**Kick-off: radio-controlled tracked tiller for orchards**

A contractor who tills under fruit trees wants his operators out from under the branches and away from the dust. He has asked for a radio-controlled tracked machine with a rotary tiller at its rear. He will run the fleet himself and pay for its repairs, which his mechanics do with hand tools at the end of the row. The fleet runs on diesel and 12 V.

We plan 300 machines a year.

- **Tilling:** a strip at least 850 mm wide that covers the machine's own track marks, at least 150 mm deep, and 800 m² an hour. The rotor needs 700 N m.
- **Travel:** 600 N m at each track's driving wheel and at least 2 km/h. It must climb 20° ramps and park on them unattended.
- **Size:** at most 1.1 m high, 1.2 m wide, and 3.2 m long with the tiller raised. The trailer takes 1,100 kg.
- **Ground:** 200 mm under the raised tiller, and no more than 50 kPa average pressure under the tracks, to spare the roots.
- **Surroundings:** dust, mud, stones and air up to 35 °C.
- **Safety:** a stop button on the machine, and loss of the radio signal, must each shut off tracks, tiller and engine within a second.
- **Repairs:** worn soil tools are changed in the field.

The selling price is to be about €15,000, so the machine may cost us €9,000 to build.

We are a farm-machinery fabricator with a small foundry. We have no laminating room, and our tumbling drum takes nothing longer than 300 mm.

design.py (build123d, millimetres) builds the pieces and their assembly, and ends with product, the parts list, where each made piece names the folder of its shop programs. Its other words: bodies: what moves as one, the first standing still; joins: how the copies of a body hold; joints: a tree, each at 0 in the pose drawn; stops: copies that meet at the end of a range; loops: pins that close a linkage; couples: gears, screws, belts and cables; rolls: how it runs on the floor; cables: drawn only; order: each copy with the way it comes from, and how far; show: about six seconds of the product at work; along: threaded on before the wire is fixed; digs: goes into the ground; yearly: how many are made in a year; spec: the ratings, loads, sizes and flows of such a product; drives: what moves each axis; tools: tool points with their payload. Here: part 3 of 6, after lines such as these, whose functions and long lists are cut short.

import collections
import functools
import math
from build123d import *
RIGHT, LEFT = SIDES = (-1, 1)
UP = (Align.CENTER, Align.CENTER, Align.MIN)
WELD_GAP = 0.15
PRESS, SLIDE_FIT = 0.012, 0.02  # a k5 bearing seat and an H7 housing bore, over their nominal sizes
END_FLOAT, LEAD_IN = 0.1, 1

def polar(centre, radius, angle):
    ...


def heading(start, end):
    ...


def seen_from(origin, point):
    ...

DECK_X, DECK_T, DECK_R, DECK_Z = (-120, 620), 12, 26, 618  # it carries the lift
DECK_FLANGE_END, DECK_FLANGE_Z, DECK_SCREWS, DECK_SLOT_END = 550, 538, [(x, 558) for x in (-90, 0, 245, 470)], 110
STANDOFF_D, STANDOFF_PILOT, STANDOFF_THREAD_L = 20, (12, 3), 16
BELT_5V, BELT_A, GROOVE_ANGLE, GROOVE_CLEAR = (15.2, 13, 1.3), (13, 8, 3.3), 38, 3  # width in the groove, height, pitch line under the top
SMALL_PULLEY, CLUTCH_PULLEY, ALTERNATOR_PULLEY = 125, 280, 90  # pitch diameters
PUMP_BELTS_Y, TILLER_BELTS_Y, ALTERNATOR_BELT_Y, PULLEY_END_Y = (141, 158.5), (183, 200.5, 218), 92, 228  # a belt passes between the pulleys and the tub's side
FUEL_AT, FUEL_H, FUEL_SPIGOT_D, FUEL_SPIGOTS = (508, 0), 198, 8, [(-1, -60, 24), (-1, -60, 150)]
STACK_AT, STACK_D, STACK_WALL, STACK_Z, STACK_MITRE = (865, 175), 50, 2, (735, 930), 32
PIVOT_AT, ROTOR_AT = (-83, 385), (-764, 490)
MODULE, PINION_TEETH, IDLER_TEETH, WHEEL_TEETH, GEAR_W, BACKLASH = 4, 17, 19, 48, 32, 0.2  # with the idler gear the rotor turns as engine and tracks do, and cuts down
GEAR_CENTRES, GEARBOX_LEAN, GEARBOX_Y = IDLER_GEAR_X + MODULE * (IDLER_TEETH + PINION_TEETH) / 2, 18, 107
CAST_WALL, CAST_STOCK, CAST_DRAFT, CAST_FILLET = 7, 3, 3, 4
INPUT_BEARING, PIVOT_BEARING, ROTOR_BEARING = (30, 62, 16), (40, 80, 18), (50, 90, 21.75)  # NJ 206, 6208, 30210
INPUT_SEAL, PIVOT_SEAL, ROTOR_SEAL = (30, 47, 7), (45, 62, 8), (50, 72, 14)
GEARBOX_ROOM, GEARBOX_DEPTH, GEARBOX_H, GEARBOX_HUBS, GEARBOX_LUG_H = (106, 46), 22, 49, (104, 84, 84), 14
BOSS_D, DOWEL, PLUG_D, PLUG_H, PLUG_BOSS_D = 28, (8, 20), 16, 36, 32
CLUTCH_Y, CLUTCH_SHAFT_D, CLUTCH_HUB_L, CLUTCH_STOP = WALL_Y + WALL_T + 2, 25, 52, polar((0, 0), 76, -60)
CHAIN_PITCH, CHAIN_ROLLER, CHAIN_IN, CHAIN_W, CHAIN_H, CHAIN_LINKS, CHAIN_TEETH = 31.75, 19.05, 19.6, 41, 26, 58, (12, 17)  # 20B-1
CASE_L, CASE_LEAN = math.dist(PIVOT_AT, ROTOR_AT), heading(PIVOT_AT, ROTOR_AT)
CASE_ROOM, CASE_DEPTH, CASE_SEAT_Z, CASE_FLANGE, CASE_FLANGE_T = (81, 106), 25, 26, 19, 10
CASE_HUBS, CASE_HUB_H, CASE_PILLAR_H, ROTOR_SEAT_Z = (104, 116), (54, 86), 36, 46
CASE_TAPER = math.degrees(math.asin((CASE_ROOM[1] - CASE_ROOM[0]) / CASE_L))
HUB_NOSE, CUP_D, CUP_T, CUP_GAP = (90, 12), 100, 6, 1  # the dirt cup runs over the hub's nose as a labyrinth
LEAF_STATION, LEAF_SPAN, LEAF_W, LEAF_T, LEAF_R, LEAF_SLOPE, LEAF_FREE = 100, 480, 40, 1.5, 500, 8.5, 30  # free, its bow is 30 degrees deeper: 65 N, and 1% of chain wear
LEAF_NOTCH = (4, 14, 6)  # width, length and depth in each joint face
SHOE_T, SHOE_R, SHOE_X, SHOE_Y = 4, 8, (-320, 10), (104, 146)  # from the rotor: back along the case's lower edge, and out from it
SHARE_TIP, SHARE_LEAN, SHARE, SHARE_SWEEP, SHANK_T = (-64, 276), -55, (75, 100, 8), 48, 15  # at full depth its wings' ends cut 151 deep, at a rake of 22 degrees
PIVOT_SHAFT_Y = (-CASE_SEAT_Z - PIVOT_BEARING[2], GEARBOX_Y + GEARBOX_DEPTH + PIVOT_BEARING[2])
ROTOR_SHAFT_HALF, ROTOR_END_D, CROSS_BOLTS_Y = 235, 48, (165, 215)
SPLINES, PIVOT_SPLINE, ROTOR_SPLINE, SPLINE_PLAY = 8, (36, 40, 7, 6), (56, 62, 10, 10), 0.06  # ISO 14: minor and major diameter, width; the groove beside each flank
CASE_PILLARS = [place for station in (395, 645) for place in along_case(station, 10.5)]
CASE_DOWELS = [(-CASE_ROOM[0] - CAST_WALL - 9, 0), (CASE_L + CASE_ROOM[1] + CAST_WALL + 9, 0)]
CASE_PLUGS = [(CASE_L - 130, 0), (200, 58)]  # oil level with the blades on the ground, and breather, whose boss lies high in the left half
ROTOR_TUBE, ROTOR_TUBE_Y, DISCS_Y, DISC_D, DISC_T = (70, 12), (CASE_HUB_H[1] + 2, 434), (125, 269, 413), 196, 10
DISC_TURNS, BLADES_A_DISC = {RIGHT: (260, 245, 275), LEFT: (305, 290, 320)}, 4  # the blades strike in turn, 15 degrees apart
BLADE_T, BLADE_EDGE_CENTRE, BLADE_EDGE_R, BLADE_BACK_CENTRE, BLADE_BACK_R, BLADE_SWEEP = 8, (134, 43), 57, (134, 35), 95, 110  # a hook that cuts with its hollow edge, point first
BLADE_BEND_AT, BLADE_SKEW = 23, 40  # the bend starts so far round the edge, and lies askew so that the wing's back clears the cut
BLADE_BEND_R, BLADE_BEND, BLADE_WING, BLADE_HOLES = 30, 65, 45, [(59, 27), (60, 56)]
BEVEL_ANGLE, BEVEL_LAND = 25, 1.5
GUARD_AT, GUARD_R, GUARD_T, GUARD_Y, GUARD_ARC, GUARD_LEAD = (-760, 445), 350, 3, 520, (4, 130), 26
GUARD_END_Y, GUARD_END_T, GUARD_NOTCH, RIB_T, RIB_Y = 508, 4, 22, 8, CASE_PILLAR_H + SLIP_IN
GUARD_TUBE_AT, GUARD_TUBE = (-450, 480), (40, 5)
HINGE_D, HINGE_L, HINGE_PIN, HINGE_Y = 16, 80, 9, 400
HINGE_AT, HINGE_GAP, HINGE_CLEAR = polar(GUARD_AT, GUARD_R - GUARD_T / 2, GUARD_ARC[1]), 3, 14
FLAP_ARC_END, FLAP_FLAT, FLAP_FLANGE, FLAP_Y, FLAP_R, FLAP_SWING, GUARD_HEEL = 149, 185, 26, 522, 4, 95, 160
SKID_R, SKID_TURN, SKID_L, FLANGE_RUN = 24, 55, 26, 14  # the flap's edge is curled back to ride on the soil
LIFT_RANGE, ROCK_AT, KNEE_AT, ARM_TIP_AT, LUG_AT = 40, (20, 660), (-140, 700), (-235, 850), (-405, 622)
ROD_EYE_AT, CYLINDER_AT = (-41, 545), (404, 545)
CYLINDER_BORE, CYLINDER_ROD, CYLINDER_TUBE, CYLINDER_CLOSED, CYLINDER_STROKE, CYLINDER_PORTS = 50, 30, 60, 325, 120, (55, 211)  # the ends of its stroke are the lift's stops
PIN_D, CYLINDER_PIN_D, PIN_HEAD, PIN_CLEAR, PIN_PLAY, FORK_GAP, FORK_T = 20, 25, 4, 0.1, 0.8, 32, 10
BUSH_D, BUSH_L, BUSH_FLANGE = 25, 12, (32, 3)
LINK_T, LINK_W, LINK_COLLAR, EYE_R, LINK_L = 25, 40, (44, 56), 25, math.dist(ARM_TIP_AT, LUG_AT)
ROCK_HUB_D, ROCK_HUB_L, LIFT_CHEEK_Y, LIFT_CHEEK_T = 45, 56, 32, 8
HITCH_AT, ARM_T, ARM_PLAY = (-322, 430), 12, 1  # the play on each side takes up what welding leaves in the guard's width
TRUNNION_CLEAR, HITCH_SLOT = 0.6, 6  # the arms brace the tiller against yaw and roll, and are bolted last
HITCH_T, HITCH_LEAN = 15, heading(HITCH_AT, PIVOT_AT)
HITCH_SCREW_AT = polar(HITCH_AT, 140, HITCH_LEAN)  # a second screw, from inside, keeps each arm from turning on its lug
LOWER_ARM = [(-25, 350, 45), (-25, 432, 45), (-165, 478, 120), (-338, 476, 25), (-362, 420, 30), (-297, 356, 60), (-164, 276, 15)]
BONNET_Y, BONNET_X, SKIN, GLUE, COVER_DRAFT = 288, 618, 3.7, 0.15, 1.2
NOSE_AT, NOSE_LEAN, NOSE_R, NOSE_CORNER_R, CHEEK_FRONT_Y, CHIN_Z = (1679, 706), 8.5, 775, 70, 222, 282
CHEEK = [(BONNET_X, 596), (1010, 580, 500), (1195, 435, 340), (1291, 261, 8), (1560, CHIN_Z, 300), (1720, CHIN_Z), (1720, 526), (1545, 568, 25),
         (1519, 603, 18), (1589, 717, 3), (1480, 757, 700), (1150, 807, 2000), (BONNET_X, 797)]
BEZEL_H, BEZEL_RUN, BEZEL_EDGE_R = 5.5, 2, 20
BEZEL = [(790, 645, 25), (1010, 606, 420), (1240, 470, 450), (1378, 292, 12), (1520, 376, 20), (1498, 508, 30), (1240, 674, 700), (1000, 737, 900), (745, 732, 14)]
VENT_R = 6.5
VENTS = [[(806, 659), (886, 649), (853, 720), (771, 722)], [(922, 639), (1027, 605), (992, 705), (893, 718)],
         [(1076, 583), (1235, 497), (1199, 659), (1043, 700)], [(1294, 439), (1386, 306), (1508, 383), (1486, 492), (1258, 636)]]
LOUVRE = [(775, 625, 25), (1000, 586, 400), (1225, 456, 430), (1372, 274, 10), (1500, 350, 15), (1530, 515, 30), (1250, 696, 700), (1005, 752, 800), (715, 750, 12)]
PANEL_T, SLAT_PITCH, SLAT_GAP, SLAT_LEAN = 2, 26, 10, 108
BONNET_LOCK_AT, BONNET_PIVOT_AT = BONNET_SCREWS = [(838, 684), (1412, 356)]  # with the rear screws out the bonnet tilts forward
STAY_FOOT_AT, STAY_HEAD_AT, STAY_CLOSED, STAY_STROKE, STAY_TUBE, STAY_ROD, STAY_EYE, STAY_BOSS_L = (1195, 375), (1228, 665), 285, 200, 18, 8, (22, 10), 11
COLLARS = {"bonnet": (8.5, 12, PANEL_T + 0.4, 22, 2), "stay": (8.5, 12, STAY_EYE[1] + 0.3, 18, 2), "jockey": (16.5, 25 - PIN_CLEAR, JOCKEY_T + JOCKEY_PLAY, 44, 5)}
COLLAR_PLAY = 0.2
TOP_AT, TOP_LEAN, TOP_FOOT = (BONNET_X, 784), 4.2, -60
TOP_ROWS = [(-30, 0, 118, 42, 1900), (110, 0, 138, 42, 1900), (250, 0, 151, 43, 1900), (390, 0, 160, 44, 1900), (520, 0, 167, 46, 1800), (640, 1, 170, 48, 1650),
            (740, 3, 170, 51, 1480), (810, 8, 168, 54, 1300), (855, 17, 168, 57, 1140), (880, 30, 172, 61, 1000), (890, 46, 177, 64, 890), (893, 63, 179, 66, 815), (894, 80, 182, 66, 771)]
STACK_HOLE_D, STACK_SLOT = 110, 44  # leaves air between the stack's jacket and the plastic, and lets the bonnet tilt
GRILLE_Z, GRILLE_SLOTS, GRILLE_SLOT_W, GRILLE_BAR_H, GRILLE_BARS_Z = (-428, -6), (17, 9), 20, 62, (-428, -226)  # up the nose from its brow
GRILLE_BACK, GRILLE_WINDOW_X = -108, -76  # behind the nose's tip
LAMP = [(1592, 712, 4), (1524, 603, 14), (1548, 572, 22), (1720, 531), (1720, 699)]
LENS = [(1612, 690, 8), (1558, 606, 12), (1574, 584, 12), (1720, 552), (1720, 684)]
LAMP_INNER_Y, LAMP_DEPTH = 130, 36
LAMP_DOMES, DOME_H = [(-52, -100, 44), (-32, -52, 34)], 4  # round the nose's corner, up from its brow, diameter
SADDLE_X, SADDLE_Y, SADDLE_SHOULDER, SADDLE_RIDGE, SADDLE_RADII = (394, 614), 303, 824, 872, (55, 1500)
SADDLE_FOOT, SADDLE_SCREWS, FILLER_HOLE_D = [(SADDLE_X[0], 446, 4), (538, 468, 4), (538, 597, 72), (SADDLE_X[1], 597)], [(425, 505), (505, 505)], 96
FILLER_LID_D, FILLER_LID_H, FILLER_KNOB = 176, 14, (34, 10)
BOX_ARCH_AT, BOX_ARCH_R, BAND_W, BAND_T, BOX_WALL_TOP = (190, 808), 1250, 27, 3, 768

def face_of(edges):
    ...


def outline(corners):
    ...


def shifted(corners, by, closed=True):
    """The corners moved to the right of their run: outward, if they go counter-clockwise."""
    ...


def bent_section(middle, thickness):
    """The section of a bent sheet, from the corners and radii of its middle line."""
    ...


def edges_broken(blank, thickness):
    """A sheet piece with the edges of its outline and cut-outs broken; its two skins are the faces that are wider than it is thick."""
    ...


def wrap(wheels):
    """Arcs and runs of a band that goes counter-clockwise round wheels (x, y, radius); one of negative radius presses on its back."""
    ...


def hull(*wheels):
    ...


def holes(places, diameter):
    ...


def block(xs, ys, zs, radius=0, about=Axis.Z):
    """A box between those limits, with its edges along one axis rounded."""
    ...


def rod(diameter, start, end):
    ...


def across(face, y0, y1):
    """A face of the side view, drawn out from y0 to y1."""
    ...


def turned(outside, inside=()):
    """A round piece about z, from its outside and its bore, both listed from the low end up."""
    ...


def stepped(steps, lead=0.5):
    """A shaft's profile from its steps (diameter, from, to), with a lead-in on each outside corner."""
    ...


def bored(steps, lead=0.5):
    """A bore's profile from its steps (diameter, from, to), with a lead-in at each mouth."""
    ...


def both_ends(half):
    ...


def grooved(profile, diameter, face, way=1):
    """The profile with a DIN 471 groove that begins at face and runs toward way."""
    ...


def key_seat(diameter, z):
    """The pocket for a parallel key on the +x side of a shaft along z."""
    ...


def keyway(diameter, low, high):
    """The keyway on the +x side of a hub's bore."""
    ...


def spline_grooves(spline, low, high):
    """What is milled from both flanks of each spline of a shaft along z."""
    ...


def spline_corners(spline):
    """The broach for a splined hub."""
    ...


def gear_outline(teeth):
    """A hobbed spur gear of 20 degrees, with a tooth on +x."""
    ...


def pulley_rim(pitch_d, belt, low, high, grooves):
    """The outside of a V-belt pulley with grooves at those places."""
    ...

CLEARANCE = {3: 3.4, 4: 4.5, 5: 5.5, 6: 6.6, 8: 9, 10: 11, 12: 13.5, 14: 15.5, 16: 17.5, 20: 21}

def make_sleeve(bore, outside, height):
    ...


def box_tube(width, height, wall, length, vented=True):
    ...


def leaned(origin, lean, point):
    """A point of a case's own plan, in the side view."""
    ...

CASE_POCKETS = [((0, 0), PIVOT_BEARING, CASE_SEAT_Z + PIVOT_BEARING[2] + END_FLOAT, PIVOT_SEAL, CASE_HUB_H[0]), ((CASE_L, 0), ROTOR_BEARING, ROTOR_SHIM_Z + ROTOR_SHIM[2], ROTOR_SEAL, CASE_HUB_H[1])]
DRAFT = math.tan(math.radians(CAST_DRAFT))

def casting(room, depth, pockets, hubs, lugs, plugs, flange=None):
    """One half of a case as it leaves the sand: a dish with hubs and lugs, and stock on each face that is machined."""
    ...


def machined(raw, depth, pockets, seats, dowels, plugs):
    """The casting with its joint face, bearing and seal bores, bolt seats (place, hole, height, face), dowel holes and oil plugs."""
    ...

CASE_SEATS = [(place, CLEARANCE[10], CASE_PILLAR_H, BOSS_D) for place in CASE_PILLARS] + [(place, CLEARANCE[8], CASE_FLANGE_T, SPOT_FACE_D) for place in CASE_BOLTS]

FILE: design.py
def case_casting():
    pillars = [(place, BOSS_D + 2, CASE_PILLAR_H + CAST_STOCK) for place in CASE_PILLARS]
    return casting(CASE_ROOM, CASE_DEPTH, CASE_POCKETS, CASE_HUBS, pillars, CASE_PLUGS, (CASE_FLANGE, CASE_FLANGE_T + 1.5))

def on_lower_wall(along, inward):
    """A place in the case's plan, from the tab of the tension leaf."""
    return leaned((0, 0), -CASE_TAPER, (LEAF_STATION + along, inward - CASE_ROOM[0]))


# the halves are alike, so each has the leaf's notch in both walls
LEAF_NOTCHES = [[(x, s * y) for x, y in (on_lower_wall((LEAF_NOTCH[0] - LEAF_T) / 2 - 0.1, inward) for inward in (LEAF_NOTCH[0], LEAF_NOTCH[0] / 2 - LEAF_NOTCH[1]))] for s in SIDES]

# the faced bosses that a hand meets: place, diameter, height
CASE_RIMS = [((0, 0), CASE_HUBS[0], CASE_HUB_H[0])] + [(plug, PLUG_BOSS_D + 2 - 2 * PLUG_H * DRAFT, PLUG_H) for plug in CASE_PLUGS]
RIM_BREAK = 0.8


def make_case_half():
    with BuildPart() as half:
        add(machined(case_casting(), CASE_DEPTH, CASE_POCKETS, CASE_SEATS, CASE_DOWELS, CASE_PLUGS))
        add(Pos(CASE_L, 0, CASE_HUB_H[1] - HUB_NOSE[1]) * make_sleeve(HUB_NOSE[0], CASE_HUBS[1] + 10, HUB_NOSE[1]), mode=Mode.SUBTRACT)
        with BuildSketch():
            add([hull(*[(*end, LEAF_NOTCH[0] / 2) for end in notch]) for notch in LEAF_NOTCHES])
        extrude(amount=LEAF_NOTCH[2], mode=Mode.SUBTRACT)
        for place, _, top in CASE_RIMS:
            face = half.faces().filter_by(Plane.XY).sort_by_distance((*place, top))[0]
            chamfer(face.outer_wire().edges(), RIM_BREAK, angle=45, reference=face)
    return half.part


LEAF_FOOT = LEAF_W / 2 * DRAFT + LEAF_T / 2
LEAF_APEX = LEAF_FOOT + LEAF_SPAN / 2 * math.tan(math.radians(LEAF_SLOPE))


def make_tension_leaf():
    """A bow of spring strip that stands on the case's lower wall and presses on the chain's slack run; its tab hangs in the joint."""
    middle = [(0, LEAF_NOTCH[0] / 2 - LEAF_NOTCH[1]), (0, LEAF_FOOT, 4.5 * LEAF_T), (LEAF_SPAN / 2, LEAF_APEX, LEAF_R), (LEAF_SPAN, LEAF_FOOT, 60), (LEAF_SPAN + 25, LEAF_FOOT)]
    with BuildPart() as leaf:
        with BuildSketch():
            add(bent_section(middle, LEAF_T))
        extrude(amount=LEAF_W / 2, both=True)
        for s in SIDES:
            add(Location((0, LEAF_FOOT), LEAF_SLOPE) * block((-10, 14), (-20, 10), (s * (LEAF_NOTCH[2] - 0.1), s * LEAF_W)), mode=Mode.SUBTRACT)
    return leaf.part


SHOE_HOLES = [leaned((0, 0), -CASE_TAPER, seen_from((CASE_L, 0), pillar)) for pillar in CASE_PILLARS if pillar[1] > 0]


def shoe_blank():
    """A channel that covers the case's lower flange and its bolts, and carries the share."""
    half, sole, radius = RIB_Y + SHOE_T / 2, SHOE_Y[1] - SHOE_T / 2, SHOE_R + SHOE_T / 2
    with BuildPart() as shoe:
        with BuildSketch(Plane.YZ.offset(SHOE_X[0])):
            add(bent_section([(SHOE_Y[0], -half), (sole, -half, radius), (sole, half, radius), (SHOE_Y[0], half)], SHOE_T))
        extrude(amount=SHOE_X[1] - SHOE_X[0])
    return shoe.part


def make_shoe():
    with BuildPart() as shoe:
        add(edges_broken(shoe_blank(), SHOE_T))
        with Locations(*SHOE_HOLES):
            Cylinder(10.5 / 2, 4 * RIB_Y, mode=Mode.SUBTRACT)
    return shoe.part


def make_share_shank():
    heel, toe = (leaned(SHARE_TIP, SHARE_LEAN, (along, -SHARE[2] - WELD_GAP / 2)) for along in (SHARE[0], 24))
    with BuildPart() as shank_plate:
        with BuildSketch():
            add(outline([(-125, SHOE_Y[1]), (-5, SHOE_Y[1]), heel, toe, (-72, 170, 40), (-125, SHOE_Y[1] + 5)]))
        extrude(amount=SHANK_T)
    return shank_plate.part


def share_blank():
    """A duckfoot that breaks the strip between the half rotors ahead of the case; its point is the origin."""
    length, width, thickness = SHARE
    wing = width / 2 / math.tan(math.radians(SHARE_SWEEP))
    with BuildPart() as share:
        with BuildSketch():
            add(outline([(0, 0), (wing, -width / 2), (length, -width / 2, 6), (length, width / 2, 6), (wing, width / 2)]))
        extrude(amount=thickness)
    return share.part


def make_share():
    with BuildPart() as share:
        add(share_blank())
        for s in SIDES:
            split(bisect_by=Plane((0, 0, BEVEL_LAND), z_dir=(*polar((0, 0), math.tan(math.radians(BEVEL_ANGLE)), s * (90 + SHARE_SWEEP)), 1)), keep=Keep.BOTTOM)
    return share.part


PINION_W = GEAR_W + 2
INPUT_SHOULDER = CLUTCH_Y - GEARBOX_Y
INPUT_KEY_Z, INPUT_CLIP_Z, INPUT_END = (INPUT_SHOULDER + z for z in (CLUTCH_HUB_L / 2, CLUTCH_HUB_L + END_FLOAT, CLUTCH_HUB_L + 4.5))
INPUT_STEPS = [(30 + PRESS, -GEARBOX_DEPTH - INPUT_BEARING[2], -GEARBOX_DEPTH), (38, -GEARBOX_DEPTH, -PINION_W / 2), (MODULE * (PINION_TEETH + 2), -PINION_W / 2, PINION_W / 2),
               (38, PINION_W / 2, GEARBOX_DEPTH), (30 + PRESS, GEARBOX_DEPTH, INPUT_SHOULDER), (CLUTCH_SHAFT_D - 0.02, INPUT_SHOULDER, INPUT_END)]
INPUT_SHAFT = grooved(stepped(INPUT_STEPS), CLUTCH_SHAFT_D, INPUT_CLIP_Z)


def tooth_gaps(teeth, width):
    with BuildPart() as gaps:
        with BuildSketch():
            Circle(MODULE * (teeth + 4) / 2)
            add(gear_outline(teeth), mode=Mode.SUBTRACT)
        extrude(amount=width / 2, both=True)
    return gaps.part


def make_input_shaft():
    with BuildPart() as shaft:
        add(turned(INPUT_SHAFT))
        add(tooth_gaps(PINION_TEETH, PINION_W), mode=Mode.SUBTRACT)
        add(key_seat(CLUTCH_SHAFT_D, INPUT_KEY_Z), mode=Mode.SUBTRACT)
    return shaft.part


IDLER_GEAR_STEPS = [*INPUT_STEPS[:2], (MODULE * (IDLER_TEETH + 2), -PINION_W / 2, PINION_W / 2), *[(d, -end, -start) for d, start, end in INPUT_STEPS[1::-1]]]
IDLER_GEAR = stepped(IDLER_GEAR_STEPS)


def make_idler_gear():
    """It is cut on its own shaft, which has the input shaft's journal at each end."""
    with BuildPart() as gear:
        add(turned(IDLER_GEAR))
        add(tooth_gaps(IDLER_TEETH, PINION_W), mode=Mode.SUBTRACT)
    return gear.part


WHEEL_HUB_D = 52
GEAR_WHEEL = stepped([(WHEEL_HUB_D, -GEARBOX_DEPTH, -GEAR_W / 2), (MODULE * (WHEEL_TEETH + 2), -GEAR_W / 2, GEAR_W / 2), (WHEEL_HUB_D, GEAR_W / 2, GEARBOX_DEPTH)])
GEAR_WHEEL_BORE = PIVOT_SPLINE[0]


def make_gear_wheel():
    with BuildPart() as wheel:
        add(turned(GEAR_WHEEL, bored([(GEAR_WHEEL_BORE, -GEARBOX_DEPTH, GEARBOX_DEPTH)])))
        add(tooth_gaps(WHEEL_TEETH, GEAR_W), mode=Mode.SUBTRACT)
        extrude(outline(spline_corners(PIVOT_SPLINE)), amount=GEARBOX_DEPTH, both=True, mode=Mode.SUBTRACT)
    return wheel.part


PIVOT_COLLAR = (CASE_SEAT_Z + PIVOT_BEARING[2], GEARBOX_Y - GEARBOX_DEPTH - PIVOT_BEARING[2])
PIVOT_SHAFT = stepped([(40 + PRESS, PIVOT_SHAFT_Y[0], PIVOT_COLLAR[0]), (PIVOT_SEAL[0], *PIVOT_COLLAR), (40 + PRESS, PIVOT_COLLAR[1], PIVOT_SHAFT_Y[1])], 1)
PIVOT_SPLINES_Z = [(PIVOT_SHAFT_Y[0], CASE_SEAT_Z), (GEARBOX_Y - GEARBOX_DEPTH, PIVOT_SHAFT_Y[1])]  # the end bearings sit on their ground lands


def make_pivot_shaft():
    with BuildPart() as shaft:
        add(turned(PIVOT_SHAFT))
        for low, high in PIVOT_SPLINES_Z:
            add(spline_grooves(PIVOT_SPLINE, low, high), mode=Mode.SUBTRACT)
    return shaft.part


ROTOR_SHAFT = both_ends([(ROTOR_SPLINE[1], ROTOR_SEAT_Z - 1), (ROTOR_SPLINE[1] - 2, ROTOR_SEAT_Z), (50 + PRESS, ROTOR_SEAT_Z), (50 + PRESS, ROTOR_TUBE_Y[0] - 1),
                         (ROTOR_END_D - 0.05, ROTOR_TUBE_Y[0]), (ROTOR_END_D - 0.05, ROTOR_SHAFT_HALF - 2), (ROTOR_END_D - 4, ROTOR_SHAFT_HALF)])
CROSS_BOLT_HOLE = 12.2


def make_rotor_shaft():
    with BuildPart() as shaft:
        add(turned(ROTOR_SHAFT))
        add(spline_grooves(ROTOR_SPLINE, -ROTOR_SEAT_Z, ROTOR_SEAT_Z), mode=Mode.SUBTRACT)
        for z in [s * y for s in SIDES for y in CROSS_BOLTS_Y]:
            add(rod(CROSS_BOLT_HOLE, (-40, 0, z), (40, 0, z)), mode=Mode.SUBTRACT)
    return shaft.part


def chain_radius(teeth):
    return CHAIN_PITCH / 2 / math.sin(math.pi / teeth)


def chain_pins():
    """The chain's pins counter-clockwise from where it meets the small sprocket, and a pin's angle on each sprocket."""
    bow = on_lower_wall(LEAF_SPAN / 2, LEAF_APEX - LEAF_R / math.cos(math.radians(LEAF_SLOPE)))
    edges = wrap([(0, 0, chain_radius(CHAIN_TEETH[0])), (*bow, -LEAF_R - (LEAF_T + CHAIN_H) / 2), (CASE_L, 0, chain_radius(CHAIN_TEETH[1]))])
    pitches = {k: math.tau * chain_radius(teeth) / teeth for k, teeth in zip((0, 4), CHAIN_TEETH)}
    links = [edge.length / pitches.get(k, CHAIN_PITCH) for k, edge in enumerate(edges)]
    links[-1] += CHAIN_LINKS - sum(links)
    pins = []
    for k, edge in enumerate(edges):
        while len(pins) < min(sum(links[:k + 1]), CHAIN_LINKS):
            pins.append(tuple(edge.position_at((len(pins) - sum(links[:k])) / links[k]))[:2])
    return pins, (heading((0, 0), pins[0]), heading((CASE_L, 0), pins[math.ceil(sum(links[:4]))]))


def make_chain():
    pins = chain_pins()[0]
    with BuildPart() as chain:
        with BuildSketch(mode=Mode.PRIVATE) as plates:
            with Locations(*pins):
                Circle(CHAIN_H / 2)
            with Locations(*[Location(((a[0] + b[0]) / 2, (a[1] + b[1]) / 2), heading(a, b)) for a, b in zip(pins, pins[1:] + pins[:1])]):
                Rectangle(CHAIN_PITCH, 0.8 * CHAIN_H)
        for s in SIDES:
            extrude(Pos(0, 0, s * CHAIN_IN / 2) * plates.sketch, amount=(CHAIN_W - CHAIN_IN) / 2, dir=(0, 0, s))
        with Locations(*pins):
            Cylinder(CHAIN_ROLLER / 2, CHAIN_IN)
    return chain.part


def make_chain_sprocket(teeth, spline, half):
    """A splined sprocket whose hub reaches so far to each side, with a tooth gap on +x."""
    pitch_r, seat = chain_radius(teeth), CHAIN_ROLLER / 2 + 0.06
    with BuildPart() as sprocket:
        with BuildSketch():
            Circle(pitch_r + 6.5)
            with PolarLocations(pitch_r, teeth):
                add(hull((0, 0, seat), (14, 0, seat + 6)), mode=Mode.SUBTRACT)
        extrude(amount=(CHAIN_IN - 1.1) / 2, both=True)
        add(turned(both_ends([(spline[1] + 24, CASE_DEPTH - 4), (spline[1] + 12, CASE_DEPTH - 2), (spline[1] + 12, half)])))
        Cylinder(spline[0] / 2, 2 * half, mode=Mode.SUBTRACT)
        extrude(outline(spline_corners(spline)), amount=half, both=True, mode=Mode.SUBTRACT)
    return sprocket.part


def make_clutch_field():
    """The coil of the clutch, which rides on the hub; z = 0 is the hub's inner end."""
    with BuildPart() as field:
        add(turned([(176, 0), (176, 22)], [(60, 0), (60, 4), (50.1, 4), (50.1, 18), (60, 18), (60, 22)]))
        with Locations((CLUTCH_STOP[0], -CLUTCH_STOP[1])):
            Cylinder(CLEARANCE[8] / 2, 14, align=UP, mode=Mode.SUBTRACT)  # the stop bolt's end stands free in it and takes only torque
    return field.part


def make_clutch_pulley():
    end = PULLEY_END_Y - CLUTCH_Y
    with BuildPart() as clutch:
        add(turned([(56, 0), (56, 3.95), (50, 3.95), (50, 18.05), (56, 18.05), (56, 24), (230, 24), (230, 3),
                    *pulley_rim(CLUTCH_PULLEY, BELT_5V, 3, end, [y - CLUTCH_Y for y in TILLER_BELTS_Y]), (230, end), (230, CLUTCH_HUB_L - 8), (60, CLUTCH_HUB_L - 8), (60, CLUTCH_HUB_L)],
                   bored([(CLUTCH_SHAFT_D, 0, CLUTCH_HUB_L)])))
        add(keyway(CLUTCH_SHAFT_D, 0, CLUTCH_HUB_L), mode=Mode.SUBTRACT)
    return clutch.part


# ================================================================ rotor and guard

ROTOR_TUBE_L = ROTOR_TUBE_Y[1] - ROTOR_TUBE_Y[0]
ROTOR_SOCKET_L = ROTOR_SHAFT_HALF - ROTOR_TUBE_Y[0] + 1
ROTOR_SOCKET = [(ROTOR_END_D + 2, 0), (ROTOR_END_D, 1), (ROTOR_END_D, ROTOR_SOCKET_L), (ROTOR_TUBE[0] - 2 * ROTOR_TUBE[1], ROTOR_SOCKET_L)]


def make_rotor_tube():
    with BuildPart() as tube:
        add(turned([(ROTOR_TUBE[0], 0), (ROTOR_TUBE[0], ROTOR_TUBE_L)], [*ROTOR_SOCKET, (ROTOR_SOCKET[-1][0], ROTOR_TUBE_L)]))
        for y in CROSS_BOLTS_Y:
            add(rod(CROSS_BOLT_HOLE, (-40, 0, y - ROTOR_TUBE_Y[0]), (40, 0, y - ROTOR_TUBE_Y[0])), mode=Mode.SUBTRACT)
    return tube.part


DIRT_CUP = stepped([(CUP_D, -HUB_NOSE[1], CUP_T)])
DIRT_CUP_BORE = [*bored([(HUB_NOSE[0] + 2 * CUP_GAP, -HUB_NOSE[1], 0)])[:2], (HUB_NOSE[0] + 2 * CUP_GAP, 0), (ROTOR_TUBE[0] + WELD_GAP, 0), (ROTOR_TUBE[0] + WELD_GAP, CUP_T)]


def make_dirt_cup():
    """It keeps soil and wound grass from the seal; z = 0 is the rotor tube's inner end."""
    return turned(DIRT_CUP, DIRT_CUP_BORE)


def make_disc():
    with BuildPart() as disc:
        with BuildSketch():
            Circle(DISC_D / 2)
            Circle(ROTOR_TUBE[0] / 2 + WELD_GAP, mode=Mode.SUBTRACT)
            holes([leaned((0, 0), 360 * k / BLADES_A_DISC, hole) for k in range(BLADES_A_DISC) for hole in BLADE_HOLES], 10.5)
        extrude(amount=DISC_T)
    return disc.part


BEVEL_RUN_IN, BEVEL_RUN_OUT_R, BEVEL_SWEEP = 30, 30, 90
BEND_START = Location(polar(BLADE_EDGE_CENTRE, BLADE_EDGE_R, 90 + BLADE_BEND_AT), BLADE_BEND_AT + BLADE_SKEW)  # on the cutting edge, with y along the bend line
BEND_OUTER_R, BEND_LEAD = BLADE_BEND_R + BLADE_T, math.tau * (BLADE_BEND_R + BLADE_T / 2) * math.tan(math.radians(BLADE_SKEW))
WING_EDGE_L = BLADE_WING / math.cos(math.radians(BLADE_SKEW))
BEVEL_PASSES = [(BLADE_BEND / 2, BEVEL_RUN_IN), (BLADE_BEND, WING_EDGE_L + BEVEL_RUN_IN)]  # the straight ones: angle round the bend, and length beyond it


def on_edge(angle):
    """On a blade's outer face, so far round its bend, with x along the cutting edge."""
    return BEND_START * Pos(0, -BEND_LEAD * angle / 360, BEND_OUTER_R) * Rot(0, -angle, 0) * Pos(0, 0, -BEND_OUTER_R) * Rot(0, 0, -BLADE_SKEW)


def bevel_run_out(angle):
    """From the bend's start the bevel curls out of the hollow edge, and ends at the disc's rim."""
    return polar((0, -BEVEL_RUN_OUT_R), BEVEL_RUN_OUT_R, 90 + angle)


def blade_bend(width):
    """The strip winds round the bend's axis; the origin is the bend's start."""
    axis = Axis((0, 0, BEND_OUTER_R), (0, -1, 0))
    with BuildPart() as bend:
        with BuildSketch(Plane.YZ):
            Rectangle(4 * width, BLADE_T, align=(Align.CENTER, Align.MIN))
        revolve(axis=axis, revolution_arc=BLADE_BEND)
        coil = Plane(axis.position, (0, 0, -1), axis.direction).location * Pos(0, 0, -BEND_LEAD / 36) * Rot(0, 0, -10)
        section = Plane.XZ * outline([(BLADE_BEND_R - 1, -width), (BEND_OUTER_R + 1, -width), (BEND_OUTER_R + 1, 0), (BLADE_BEND_R - 1, 0)])
        loft([coil * Pos(0, 0, BEND_LEAD * turn / 360) * Rot(0, 0, turn) * section for turn in range(0, BLADE_BEND + 25, 5)], mode=Mode.INTERSECT)
    return bend.part


def blade_blank():
    """A sickle that lies on its disc, and a wing that is bent aside at its end and runs forward to a point."""
    edge, back = ([polar(centre, r, 90 + BLADE_SWEEP * f) for f in (0, 0.5, 1)] for centre, r in ((BLADE_EDGE_CENTRE, BLADE_EDGE_R), (BLADE_BACK_CENTRE, BLADE_BACK_R)))
    bend_line, wing = Plane(BEND_START * Plane.YZ.location), Plane(on_edge(BLADE_BEND))
    with BuildPart() as blade:
        with BuildSketch():
            add(face_of([Edge.make_three_point_arc(*edge), Edge.make_line(edge[2], back[2]), Edge.make_three_point_arc(*back[::-1]), Edge.make_line(back[0], edge[0])]))
            holes(BLADE_HOLES, 10.5)
        extrude(amount=BLADE_T)
        split(bisect_by=bend_line, keep=Keep.BOTTOM)
        width = blade.faces().filter_by(bend_line)[0].area / BLADE_T
        add(BEND_START * blade_bend(width))
        heel = polar((0, 0), width, 90 + BLADE_SKEW)
        with BuildSketch(wing):
            add(outline([(0, 0), (WING_EDGE_L, 0), polar(heel, WING_EDGE_L, 0), heel]))
        extrude(amount=BLADE_T)
    return blade.part


def make_right_blade():
    depth = BLADE_T - BEVEL_LAND
    slope = math.tan(math.radians(BEVEL_ANGLE))
    wedge = Plane.YZ * outline([(-1, depth + slope), ((depth + 1) / slope, -1), (-1, -1)])
    with BuildPart() as blade:
        add(blade_blank())
        path = Wire([Edge.make_line((BEVEL_RUN_IN, 0), (0, 0)), Edge.make_three_point_arc(*(bevel_run_out(BEVEL_SWEEP * f) for f in (0, 0.5, 1)))])
        add(on_edge(0) * Solid.sweep(Pos(BEVEL_RUN_IN, 0, 0) * wedge, path), mode=Mode.SUBTRACT)
        for angle, length in BEVEL_PASSES:
            add(on_edge(angle) * Solid.extrude(Pos(-BEVEL_RUN_IN, 0, 0) * wedge, (BEVEL_RUN_IN + length, 0, 0)), mode=Mode.SUBTRACT)
    return blade.part


def make_left_blade():
    return mirrored(make_right_blade(), Plane.XY)


def guard_section(start, end, flat):
    """The guard's sheet about its centre: rolled from one angle to the other."""
    arcs = [[polar((0, 0), r, start + (end - start) * f) for f in (0, 0.5, 1)] for r in (GUARD_R - GUARD_T, GUARD_R)]
    tips = [polar(arc[2], flat, end + math.copysign(90, end - start)) for arc in arcs]
    return face_of([Edge.make_three_point_arc(*arcs[0]), Edge.make_line(arcs[0][2], tips[0]), Edge.make_line(*tips), Edge.make_line(tips[1], arcs[1][2]),
                    Edge.make_three_point_arc(*arcs[1][::-1]), Edge.make_line(arcs[1][0], arcs[0][0])])


def guard_notch(start, end, y0, y1):
    return Solid.extrude(Pos(0, 0, y0) * outline([(0, 0), polar((0, 0), 2 * GUARD_R, start), polar((0, 0), 2 * GUARD_R, end)]), (0, 0, y1 - y0))


def from_hinge(distance):
    return GUARD_ARC[1] + math.degrees(distance / (GUARD_R - GUARD_T / 2))


def hinge_notches(way):
    """In the guard (way -1) or the flap (1): each is welded to one half of a hinge and clears the other."""
    reaches = [(HINGE_D / 2 + WELD_GAP, HINGE_Y, HINGE_Y - way * (HINGE_L / 2 + 2)), (HINGE_CLEAR, HINGE_Y, HINGE_Y + way * (HINGE_L / 2 + 2))]
    return [guard_notch(from_hinge(0), from_hinge(way * depth), s * y0, s * y1) for depth, y0, y1 in reaches for s in SIDES]


def guard_blank():
    with BuildPart() as guard:
        with BuildSketch():
            add(guard_section(from_hinge(-HINGE_GAP), GUARD_ARC[0], GUARD_LEAD))
        extrude(amount=GUARD_Y, both=True)
        add(guard_notch(-10, GUARD_NOTCH, 0.5 - CASE_PILLAR_H, CASE_PILLAR_H - 0.5), mode=Mode.SUBTRACT)  # the chain case passes here
        add(hinge_notches(-1), mode=Mode.SUBTRACT)
    return guard.part


def make_guard():
    return edges_broken(guard_blank(), GUARD_T)


GUARD_INSIDE = GUARD_R - GUARD_T - 0.05


def guard_end_blank():
    with BuildPart() as end:
        with BuildSketch():
            Circle(GUARD_INSIDE)
            add(outline([(0, -3, 60), (400, -3), (400, 400), (-400, 400), polar((0, 0), 400, GUARD_HEEL)]), mode=Mode.INTERSECT)
        extrude(amount=GUARD_END_T)
    return end.part


def make_guard_end():
    return edges_broken(guard_end_blank(), GUARD_END_T)


RIB_BOLTS = [leaned(PIVOT_AT, CASE_LEAN, pillar) for pillar in CASE_PILLARS if pillar[1] < 0]


def guard_rib_blank():
    front, rear = (seen_from(GUARD_AT, bolt) for bolt in RIB_BOLTS)
    with BuildPart() as rib:
        with BuildSketch():
            add(outline([(front[0] - 25, 5, 10), (400, 5), (400, 400), (-40, 400), (rear[0] - 25, rear[1] - 22, 20), (front[0] - 45, front[1] - 20, 40)]))
            Circle(GUARD_INSIDE, mode=Mode.INTERSECT)
            holes([front, rear], 10.5)
        extrude(amount=RIB_T)
    return rib.part


def make_guard_rib():
    return edges_broken(guard_rib_blank(), RIB_T)


GUARD_TUBE_L = GUARD_END_Y - RIB_Y - RIB_T


def make_guard_tube():
    return box_tube(GUARD_TUBE[0], *GUARD_TUBE, GUARD_TUBE_L)


def hitch_lug_blank():
    # its tongue reaches forward to the hitch screw, behind the lower arm; its neck under the guard's lip is 82 high, for the side arm's load
    with BuildPart() as lug:
        with BuildSketch():
            add(outline([(-488, 380, 15), (-455, 352, 30), (-390, 352, 60), (-160, 380, 20), (-160, 426, 20), (-310, 462, 60), (-360, 462, 20), (-392, 434, 10), (-418, 434, 8), (-416, 474), (-422, 516, 8),
                         (-488, 516, 12)]))
            with Locations(GUARD_TUBE_AT):
                RectangleRounded(GUARD_TUBE[0] + 2 * WELD_GAP, GUARD_TUBE[0] + 2 * WELD_GAP, 2 * GUARD_TUBE[1], mode=Mode.SUBTRACT)
            holes([HITCH_AT], 20.5)
            with Locations(HITCH_SCREW_AT):
                SlotCenterToCenter(HITCH_SLOT, CLEARANCE[12], rotation=HITCH_LEAN, mode=Mode.SUBTRACT)
        extrude(amount=HITCH_T)
    return lug.part


def make_hitch_lug():
    return edges_broken(hitch_lug_blank(), HITCH_T)


def make_lift_lug():
    """It stands over a rib, so that the guard's sheet doesn't carry the lift."""
    eye = seen_from(GUARD_AT, LUG_AT)
    with BuildPart() as lug:
        with BuildSketch():
            add(hull((*eye, EYE_R), (*polar((0, 0), GUARD_R - 20, 27), 38)))
            Circle(GUARD_R + 0.1, mode=Mode.SUBTRACT)
            holes([eye], PIN_D)
        extrude(amount=RIB_T)
    return lug.part


def flap_blank():
    """About the guard's centre: it lies on the guard's ends, and its flat part has a flange at each side."""
    half, radius = FLAP_Y - GUARD_T / 2, FLAP_R + GUARD_T / 2
    root = Location(polar((0, 0), GUARD_R - GUARD_T / 2, FLAP_ARC_END), FLAP_ARC_END + 90)
    heel = (FLAP_FLAT + (SKID_R + GUARD_T / 2) * math.tan(math.radians(SKID_TURN / 2)), 0)
    with BuildPart() as flap:
        with BuildSketch():
            add(guard_section(from_hinge(HINGE_GAP), FLAP_ARC_END, 10))
            add(root * bent_section([(10, 0), (*heel, SKID_R + GUARD_T / 2), polar(heel, heel[0] - FLAP_FLAT + SKID_L, -SKID_TURN)], GUARD_T))
        extrude(amount=FLAP_Y - FLAP_R - GUARD_T - 2, both=True)
        with BuildSketch(Plane(root * Plane.YZ.offset(10).location)):
            add(bent_section([(FLAP_FLANGE, -half), (0, -half, radius), (0, half, radius), (FLAP_FLANGE, half)], GUARD_T))
        extrude(amount=FLAP_FLAT - 10 - FLANGE_RUN)
        add(hinge_notches(1), mode=Mode.SUBTRACT)
    return flap.part


def make_flap():
    return edges_broken(flap_blank(), GUARD_T)


HINGE_RING = 1.5


def hinge_barrel():
    with BuildPart() as barrel:
        add(rod(HINGE_D, (0, 0, HINGE_RING / 2), (0, 0, HINGE_L / 2)))
        fillet(barrel.edges().group_by(Axis.Z)[-1], 0.36 * HINGE_D)
    return barrel.part


def make_hinge_pin_half():
    with BuildPart() as half:
        add(hinge_barrel())
        add(turned([(HINGE_PIN - 2.5, -29), (HINGE_PIN, -27.7), (HINGE_PIN, 0.1 - HINGE_RING / 2), (HINGE_D, 0.1 - HINGE_RING / 2), (HINGE_D, HINGE_RING / 2)]))
    return half.part


def make_hinge_socket_half():
    with BuildPart() as half:
        add(hinge_barrel())
        Cylinder(HINGE_PIN / 2 + 0.1, 30, align=UP, mode=Mode.SUBTRACT)
    return half.part


# ================================================================ lift

ARM_THREADS = [seen_from(PIVOT_AT, HITCH_SCREW_AT)]


def lower_arm_blank():
    with BuildPart() as arm:
        with BuildSketch():
            add(outline([seen_from(PIVOT_AT, corner) for corner in LOWER_ARM]))
            holes([(0, 0)], BUSH_D)
            holes(ARM_THREADS, 12)
            with Locations(seen_from(PIVOT_AT, HITCH_AT)):
                SlotCenterToCenter(HITCH_SLOT, 20.5, rotation=HITCH_LEAN, mode=Mode.SUBTRACT)
        extrude(amount=ARM_T)
    return arm.part


def make_lower_arm():
    return edges_broken(lower_arm_blank(), ARM_T)


CRANK_HOLES = [(seen_from(ROCK_AT, ARM_TIP_AT), PIN_D), (seen_from(ROCK_AT, ROD_EYE_AT), CYLINDER_PIN_D)]


def lift_arm_blank():
    tip, knee, eye = (seen_from(ROCK_AT, place) for place in (ARM_TIP_AT, KNEE_AT, ROD_EYE_AT))
    with BuildPart() as arm:
        with BuildSketch():
            add(hull((0, 0, 38), (*knee, EYE_R), (*eye, 28)))
            add(hull((*knee, EYE_R), (*tip, EYE_R - 3)))
            holes([(0, 0)], ROCK_HUB_D + WELD_GAP)
            for place, diameter in CRANK_HOLES:
                holes([place], diameter)
        extrude(amount=FORK_T)
    return arm.part


def make_lift_arm():
    return edges_broken(lift_arm_blank(), FORK_T)


ROCK_HUB = stepped([(ROCK_HUB_D, -ROCK_HUB_L / 2, ROCK_HUB_L / 2)])
ROCK_HUB_BORE = [(BUSH_D, -ROCK_HUB_L / 2), (BUSH_D, ROCK_HUB_L / 2)]


def make_rock_hub():
    return turned(ROCK_HUB, ROCK_HUB_BORE)


BUSH = stepped([(BUSH_D + 0.04, -BUSH_L, 0), (BUSH_FLANGE[0], 0, BUSH_FLANGE[1])])
BUSH_BORE = bored([(PIN_D, -BUSH_L, BUSH_FLANGE[1])])


def make_bush():
    return turned(BUSH, BUSH_BORE)


def link_blank():
    with BuildPart() as link:
        with BuildSketch():
            SlotCenterToCenter(LINK_L, LINK_W)
            with Locations((LINK_L / 2 - EYE_R - LINK_COLLAR[0] / 2, 0)):
                RectangleRounded(*LINK_COLLAR, 6)
            with Locations((-LINK_L / 2, 0), (LINK_L / 2, 0)):
                Circle(EYE_R)
                Circle(BUSH_D / 2, mode=Mode.SUBTRACT)
        extrude(amount=LINK_T)
    return link.part


def make_link():
    return edges_broken(link_blank(), LINK_T)


LIFT_CHEEK_HOLES = [(ROCK_AT, PIN_D), (CYLINDER_AT, CYLINDER_PIN_D)]


def make_lift_cheek():
    under = DECK_Z - DECK_T
    with BuildPart() as cheek:
        with BuildSketch():
            add(outline([(-16, 560, 30), (110, 528, 100), (330, 528, 100), (385, 511, 40), (440, 511, 60), (600, under - 30, 10), (600, under), (DECK_SLOT_END - WELD_GAP, under), (DECK_SLOT_END - WELD_GAP, 636, 15),
                         (35, 696, 35), (-16, 696, 30)]))
            for place, diameter in LIFT_CHEEK_HOLES:
                holes([place], diameter)
        extrude(amount=LIFT_CHEEK_T)
    return cheek.part


FORK_W, LIFT_CHEEKS_W, LUGS_W = FORK_GAP + 2 * FORK_T, 2 * (LIFT_CHEEK_Y + LIFT_CHEEK_T), 2 * (RIB_Y + RIB_T)
# diameter, grip, and the length of the seat that is pressed into the first plate
PINS = {"link": (PIN_D, FORK_W, FORK_T), "lug": (PIN_D, LUGS_W, RIB_T), "rock": (PIN_D, LIFT_CHEEKS_W, LIFT_CHEEK_T), "rod": (CYLINDER_PIN_D, FORK_W, FORK_T),
        "base": (CYLINDER_PIN_D, LIFT_CHEEKS_W, LIFT_CHEEK_T)}


def pin_profile(diameter, grip, seat):
    head, stem = stepped([(diameter + 7, -PIN_HEAD, 0), (diameter + 0.05, 0, seat - 1)])[:-2], stepped([(diameter - PIN_CLEAR, seat, grip + PIN_PLAY + 4)])[2:]
    return grooved([*head, (diameter + 0.05, seat - 1), (diameter - PIN_CLEAR, seat), *stem], diameter, grip + PIN_PLAY)


def make_pin(diameter, grip, seat):
    return turned(pin_profile(diameter, grip, seat))


CYLINDER_EYE_W = 30
# pin, and the y of the inner and the outer face
SPACERS = {"base": (CYLINDER_PIN_D, CYLINDER_EYE_W / 2 + 0.25, LIFT_CHEEK_Y - 0.25), "lug": (PIN_D, LINK_T / 2 + BUSH_FLANGE[1] + 0.25, RIB_Y - 0.25)}


def spacer_profiles(pin, inner, outer):
    return stepped([(pin + 10, 0, outer - inner)]), bored([(pin + 0.2, 0, outer - inner)])


def make_spacer(*sizes):
    return turned(*spacer_profiles(*sizes))


def cylinder_eye(x, way):
    with BuildPart() as eye:
        add(rod(50, (x, -CYLINDER_EYE_W / 2, 0), (x, CYLINDER_EYE_W / 2, 0)))
        add(block((x, x + way * 29), (-CYLINDER_EYE_W / 2, CYLINDER_EYE_W / 2), (-20, 20)))
        add(rod(CYLINDER_PIN_D + 0.2, (x, -20, 0), (x, 20, 0)), mode=Mode.SUBTRACT)
    return eye.part


def make_cylinder_barrel():
    front = CYLINDER_CLOSED - 41
    with BuildPart() as barrel:
        add(Plane.YZ * turned(stepped([(CYLINDER_TUBE, 29, front)], 2)))
        for x in CYLINDER_PORTS:
            add(rod(24.7, (x, 0, 0), (x, 0, 40)))
        add(rod(CYLINDER_BORE, (51, 0, 0), (CYLINDER_PORTS[1], 0, 0)), mode=Mode.SUBTRACT)
        add(rod(CYLINDER_ROD + 0.1, (CYLINDER_PORTS[1], 0, 0), (front, 0, 0)), mode=Mode.SUBTRACT)
        add(cylinder_eye(0, 1))
    return barrel.part

def make_cylinder_rod():
    with BuildPart() as piston_rod:
        add(rod(CYLINDER_BORE - 0.1, (51, 0, 0), (91, 0, 0)))
        add(rod(CYLINDER_ROD, (51, 0, 0), (CYLINDER_CLOSED - 27, 0, 0)))
        add(cylinder_eye(CYLINDER_CLOSED, -1))
    return piston_rod.part


# ================================================================ covers

NOSE = Location((NOSE_AT[0], 0, NOSE_AT[1]), (0, NOSE_LEAN, 0))
TOP = Location((TOP_AT[0], 0, TOP_AT[1]), (0, TOP_LEAN, 0))
TOP_Y = BONNET_Y - SKIN - GLUE / 3
GRILLE_INSET = SKIN + GLUE


@functools.cache
def nose(inset):
    """The bonnet's sides and leaning nose, so far inside their skin."""
    with BuildPart() as body:
        with BuildSketch(Plane(NOSE).offset(-700)) as plan:
            with Locations((-NOSE_R, 0)):
                Circle(NOSE_R - inset)
            Rectangle(1300, 2 * (BONNET_Y - inset), align=(Align.MAX, Align.CENTER), mode=Mode.INTERSECT)
            fillet(plan.vertices().filter_by(lambda v: v.X > -200 and abs(v.Y) > 1), NOSE_CORNER_R - inset)
        extrude(amount=900)
    return body.part


def raised_panel(corners, inset):
    grow = -inset * math.tan(math.atan(1 / BEZEL_RUN) / 2)
    with BuildPart() as panel:
        loft([Plane.XZ.offset(BONNET_Y - inset + rise) * outline(shifted(corners, grow + BEZEL_RUN * (BEZEL_H - 1 - rise))) for rise in (-2, BEZEL_H)], ruled=True)
        fillet(panel.faces().sort_by(Axis.Y)[0].edges(), BEZEL_EDGE_R - inset)
    return panel.part


def cheek_body(inset):
    """The right side of the nose with the raised panel round its vents."""
    return nose(inset) + raised_panel(BEZEL, inset)


def vent_outlines():
    return [outline([(*corner, VENT_R) for corner in vent]) for vent in VENTS]


def cheek_outline():
    """The side as it is trimmed: four vents, and a window where the grille comes round the corner."""
    low, high = GRILLE_BARS_Z[0] + GRILLE_BAR_H, GRILLE_BARS_Z[1]
    with BuildSketch() as trimmed:
        add(outline(CHEEK))
        add(vent_outlines(), mode=Mode.SUBTRACT)
        add(Location(NOSE_AT, -NOSE_LEAN) * outline([(GRILLE_WINDOW_X + 8, low, 14), (120, low), (120, high), (GRILLE_WINDOW_X, high, 22)]), mode=Mode.SUBTRACT)
    return trimmed.face()


def make_right_cheek():
    with BuildPart() as cheek:
        add(cheek_body(0))
        add(cheek_body(SKIN), mode=Mode.SUBTRACT)
        add(across(cheek_outline(), -BONNET_Y - 20, -CHEEK_FRONT_Y), mode=Mode.INTERSECT)
    return cheek.part


def mirrored(piece, plane):
    with BuildPart() as twin:
        add(piece)
        mirror(about=plane, mode=Mode.REPLACE)
    return twin.part


def make_left_cheek():
    return mirrored(make_right_cheek(), Plane.XZ)


def top_body(inset):
    """The bonnet top as a solid: crowned sections that fan down over the brow, between sides that have draft."""
    sections = []
    for x, lean, height, corner, crown in TOP_ROWS:
        corner, centre, crown, upright = corner - inset, height - crown, crown - inset, math.cos(math.radians(lean))
        side = lambda v: TOP_Y - inset - (TOP_FOOT + v * upright) * math.tan(math.radians(COVER_DRAFT))
        knee = (0, height)
        for _ in range(3):
            angle = math.degrees(math.acos((side(knee[1]) - corner) / (crown - corner)))
            knee = polar((0, centre), crown - corner, angle)
        right = [(side(12), 12), *(polar(knee, corner, turn) for turn in (COVER_DRAFT * upright, angle / 2, angle))]
        left = [(-u, v) for u, v in right]
        wire = Wire([Edge.make_line(*right[:2]), Edge.make_three_point_arc(*right[1:]), Edge.make_three_point_arc(right[3], (0, centre + crown), left[3]),
                     Edge.make_three_point_arc(*left[:0:-1]), Edge.make_line(left[1], left[0]), Edge.make_line(left[0], right[0])])
        sections.append(Location((x, 0, TOP_FOOT), (0, lean, 0)) * (Plane.YZ * wire))
    return Solid.make_loft(sections)


STACK_HOLE = ((STACK_AT[0] - TOP_AT[0] - 65 * math.sin(math.radians(TOP_LEAN))), STACK_AT[1])


def make_bonnet_top():
    with BuildPart() as top:
        add(top_body(0))
        add(block((0, 1200), (-400, 400), (0, 200)), mode=Mode.INTERSECT)
        add(top_body(SKIN), mode=Mode.SUBTRACT)
        with BuildSketch():
            with Locations((STACK_HOLE[0] - STACK_SLOT / 2, STACK_HOLE[1])):
                SlotCenterToCenter(STACK_SLOT, STACK_HOLE_D)
        extrude(amount=200, mode=Mode.SUBTRACT)
    return top.part


def slat_gaps():
    """Slanting slots that fill each vent and leave metal round the bonnet's screws."""
    way, gaps = Vector(*polar((0, 0), 1, SLAT_LEAN)), []
    for vent in vent_outlines():
        for k in range(-5, 6):
            middle = vent.center() + Vector(way.Y, -way.X) * (k * SLAT_PITCH)
            crossing = vent.intersect(Edge.make_line(middle - way * 400, middle + way * 400))
            for edge in crossing.edges() if crossing else []:
                low, high = sorted((Vector(v) - middle).dot(way) for v in edge.vertices())
                for screw in BONNET_SCREWS:
                    off = Vector(screw) - middle
                    if low - 16 < off.dot(way) < high + 16 and abs(off.cross(way).Z) < 15:
                        low, high = max((low, off.dot(way) - 16), (off.dot(way) + 16, high), key=lambda span: span[1] - span[0])
                if high - low > SLAT_GAP:
                    gaps.append((middle + way * ((low + high) / 2), high - low))
    return gaps


def louvre_blank():
    with BuildPart() as louvre:
        with BuildSketch():
            add(outline(LOUVRE))
            for middle, length in slat_gaps():
                with Locations(middle):
                    SlotCenterToCenter(length, SLAT_GAP, rotation=SLAT_LEAN, mode=Mode.SUBTRACT)
            holes([BONNET_LOCK_AT], CLEARANCE[8])
            holes([BONNET_PIVOT_AT], COLLARS["bonnet"][1] + 2 * COLLAR_PLAY)
        extrude(amount=PANEL_T)
    return louvre.part


def make_louvre():
    return edges_broken(louvre_blank(), PANEL_T)


STAY_BOSS, STAY_GLAND_X = stepped([(STANDOFF_D, 0, STAY_BOSS_L)]), STAY_CLOSED - 40


def make_stay_boss():
    return turned(STAY_BOSS, [(8, 0), (8, STAY_BOSS_L)])


def stay_eye(x):
    return Pos(x, 0, -STAY_EYE[1] / 2) * make_sleeve(COLLARS["stay"][1] + COLLAR_PLAY, *STAY_EYE)


def make_stay_tube():
    with BuildPart() as tube:
        add(Plane.YZ * turned(stepped([(STAY_ROD, 8, 20), (STAY_TUBE, 20, STAY_GLAND_X + 15)], 1)))
        add(rod(STAY_TUBE - 3, (STAY_GLAND_X - STAY_STROKE - 10, 0, 0), (STAY_GLAND_X, 0, 0)), mode=Mode.SUBTRACT)
        add(rod(STAY_ROD + 0.1, (STAY_GLAND_X, 0, 0), (STAY_CLOSED, 0, 0)), mode=Mode.SUBTRACT)
        add(stay_eye(0))
    return tube.part


def make_stay_rod():
    piston = STAY_GLAND_X - STAY_STROKE
    with BuildPart() as stay_rod:
        add(Plane.YZ * turned([(STAY_TUBE - 3.1, piston - 10), (STAY_TUBE - 3.1, piston), (STAY_ROD, piston), (STAY_ROD, STAY_CLOSED - 8)]))
        add(stay_eye(STAY_CLOSED))
    return stay_rod.part


def nose_line(inset, angle, half_width):
    """The middle line of a sheet that is rolled to the nose's front through that angle each way, and runs on flat."""
    radius = NOSE_R - inset - PANEL_T / 2
    apex = radius / math.cos(math.radians(angle)) - NOSE_R
    end = apex - half_width * math.tan(math.radians(angle))
    return [(end, -half_width), (apex, 0, radius), (end, half_width)]


def round_nose(angle):
    return Pos(-NOSE_R, 0, 0) * Rot(0, 0, angle) * Pos(NOSE_R, 0, 0)


def grille_blank():
    inset, lamp_foot = GRILLE_INSET + PANEL_T / 2, GRILLE_BARS_Z[1] + GRILLE_BAR_H
    right, apex, left = nose_line(GRILLE_INSET, math.degrees(math.asin((BONNET_Y - NOSE_CORNER_R - 3) / (NOSE_R - NOSE_CORNER_R))), BONNET_Y - inset)
    with BuildPart() as grille:
        with BuildSketch(Plane.XY.offset(GRILLE_Z[0])):
            add(bent_section([(GRILLE_BACK, right[1]), (*right, NOSE_CORNER_R - inset), apex, (*left, NOSE_CORNER_R - inset), (GRILLE_BACK, left[1])], PANEL_T))
        extrude(amount=GRILLE_Z[1] - GRILLE_Z[0])
        for s in SIDES:
            add(round_nose(s * math.degrees((LAMP_INNER_Y - 1) / NOSE_R)) * block((-150, 10), (0, s * 300), (lamp_foot, 10)), mode=Mode.SUBTRACT)
        for low, high, count in ((GRILLE_BARS_Z[0] + GRILLE_BAR_H, GRILLE_BARS_Z[1], GRILLE_SLOTS[0]), (lamp_foot, GRILLE_Z[1] - 6, GRILLE_SLOTS[1])):
            with BuildSketch(*[Plane(round_nose(math.degrees((k - count // 2) * SLAT_PITCH / NOSE_R)) * Pos(0, 0, (low + high) / 2) * Plane.YZ.location) for k in range(count)]):
                SlotOverall(high - low - 20, GRILLE_SLOT_W, rotation=90)
            extrude(amount=-10, mode=Mode.SUBTRACT)
    return grille.part


def make_grille():
    return edges_broken(grille_blank(), PANEL_T)


def grille_bar_blank():
    half = CHEEK_FRONT_Y - 1.5
    with BuildPart() as bar:
        with BuildSketch():
            add(bent_section(nose_line(GRILLE_INSET - PANEL_T - GLUE, math.degrees(math.asin((half - 12) / NOSE_R)), half), PANEL_T))
        extrude(amount=GRILLE_BAR_H)
    return bar.part


def make_grille_bar():
    return edges_broken(grille_bar_blank(), PANEL_T)


def lens_room(inner_y):
    return across(outline(LENS), -BONNET_Y - 10, -inner_y) - nose(14)


def make_right_lamp():
    with BuildPart() as lamp:
        add(across(outline(LAMP), -BONNET_Y - 10, -LAMP_INNER_Y))
        add(nose(0.5), mode=Mode.INTERSECT)
        add(block((1500, 1600), (-BONNET_Y, -262), (560, 650)) & nose(GRILLE_INSET))  # flange behind the cheek
        add(nose(LAMP_DEPTH), mode=Mode.SUBTRACT)
        add(lens_room(LAMP_INNER_Y + 14), mode=Mode.SUBTRACT)
    return lamp.part


def make_right_lens():
    corner_y = NOSE_CORNER_R - BONNET_Y
    corner = NOSE * Pos(math.sqrt((NOSE_R - NOSE_CORNER_R) ** 2 - corner_y ** 2) - NOSE_R, corner_y)
    with BuildPart() as lens:
        add(lens_room(LAMP_INNER_Y + 14))
        add(nose(-1), mode=Mode.INTERSECT)
        for angle, z, diameter in LAMP_DOMES:
            add(corner * Rot(0, 0, angle) * Pos(NOSE_CORNER_R, 0, z) * Plane.YZ.location * turned([(diameter, -8), (diameter, DOME_H, 6)]))
    return lens.part


def make_left_lamp():
    return mirrored(make_right_lamp(), Plane.XZ)


def make_left_lens():
    return mirrored(make_right_lens(), Plane.XZ)


def saddle_blank():
    half = SADDLE_Y - PANEL_T / 2
    middle = [(half, 400), (half, SADDLE_SHOULDER, SADDLE_RADII[0]), (0, SADDLE_RIDGE, SADDLE_RADII[1]), (-half, SADDLE_SHOULDER, SADDLE_RADII[0]), (-half, 400)]
    with BuildPart() as saddle:
        with BuildSketch(Plane.YZ.offset(SADDLE_X[0])):
            add(bent_section(middle, PANEL_T))
        extrude(amount=SADDLE_X[1] - SADDLE_X[0])
        with BuildSketch(Plane.XZ):
            add(outline([*SADDLE_FOOT, (SADDLE_X[1], 900), (SADDLE_X[0], 900)]))
            holes(SADDLE_SCREWS, CLEARANCE[8])
        extrude(amount=SADDLE_Y + 5, both=True, mode=Mode.INTERSECT)
        with Locations(FUEL_AT):
            Cylinder(FILLER_HOLE_D / 2, 900, align=UP, mode=Mode.SUBTRACT)
    return saddle.part


def make_saddle():
    return edges_broken(saddle_blank(), PANEL_T)


FILLER_LID_T = 2.5
FILLER_LID = [(FILLER_LID_D / 2, 0), (FILLER_LID_D / 2 - 12, FILLER_LID_H, 14), (FILLER_KNOB[0] / 2, FILLER_LID_H, 4),
              (FILLER_KNOB[0] / 2 - 4, FILLER_LID_H + FILLER_KNOB[1], 6), (0, FILLER_LID_H + FILLER_KNOB[1])]


def filler_lid_body(inset):
    profile = shifted([(FILLER_LID_D / 2 + 6, -7), *FILLER_LID[1:]], -inset, False)
    return Solid.revolve(Plane.XZ * outline([*profile, (0, profile[0][1])]), 360, Axis.Z)


def make_filler_lid():
    with BuildPart() as lid:
        add(filler_lid_body(0))
        Cylinder(FILLER_LID_D, 50, align=UP, mode=Mode.INTERSECT)
        add(filler_lid_body(FILLER_LID_T), mode=Mode.SUBTRACT)
    return lid.part


def box_arch(rise):
    """The circle that the rear box's top edge follows, so much higher."""
    return Pos(BOX_ARCH_AT[0], BOX_ARCH_AT[1] - BOX_ARCH_R) * Face(Wire.make_circle(BOX_ARCH_R + rise))
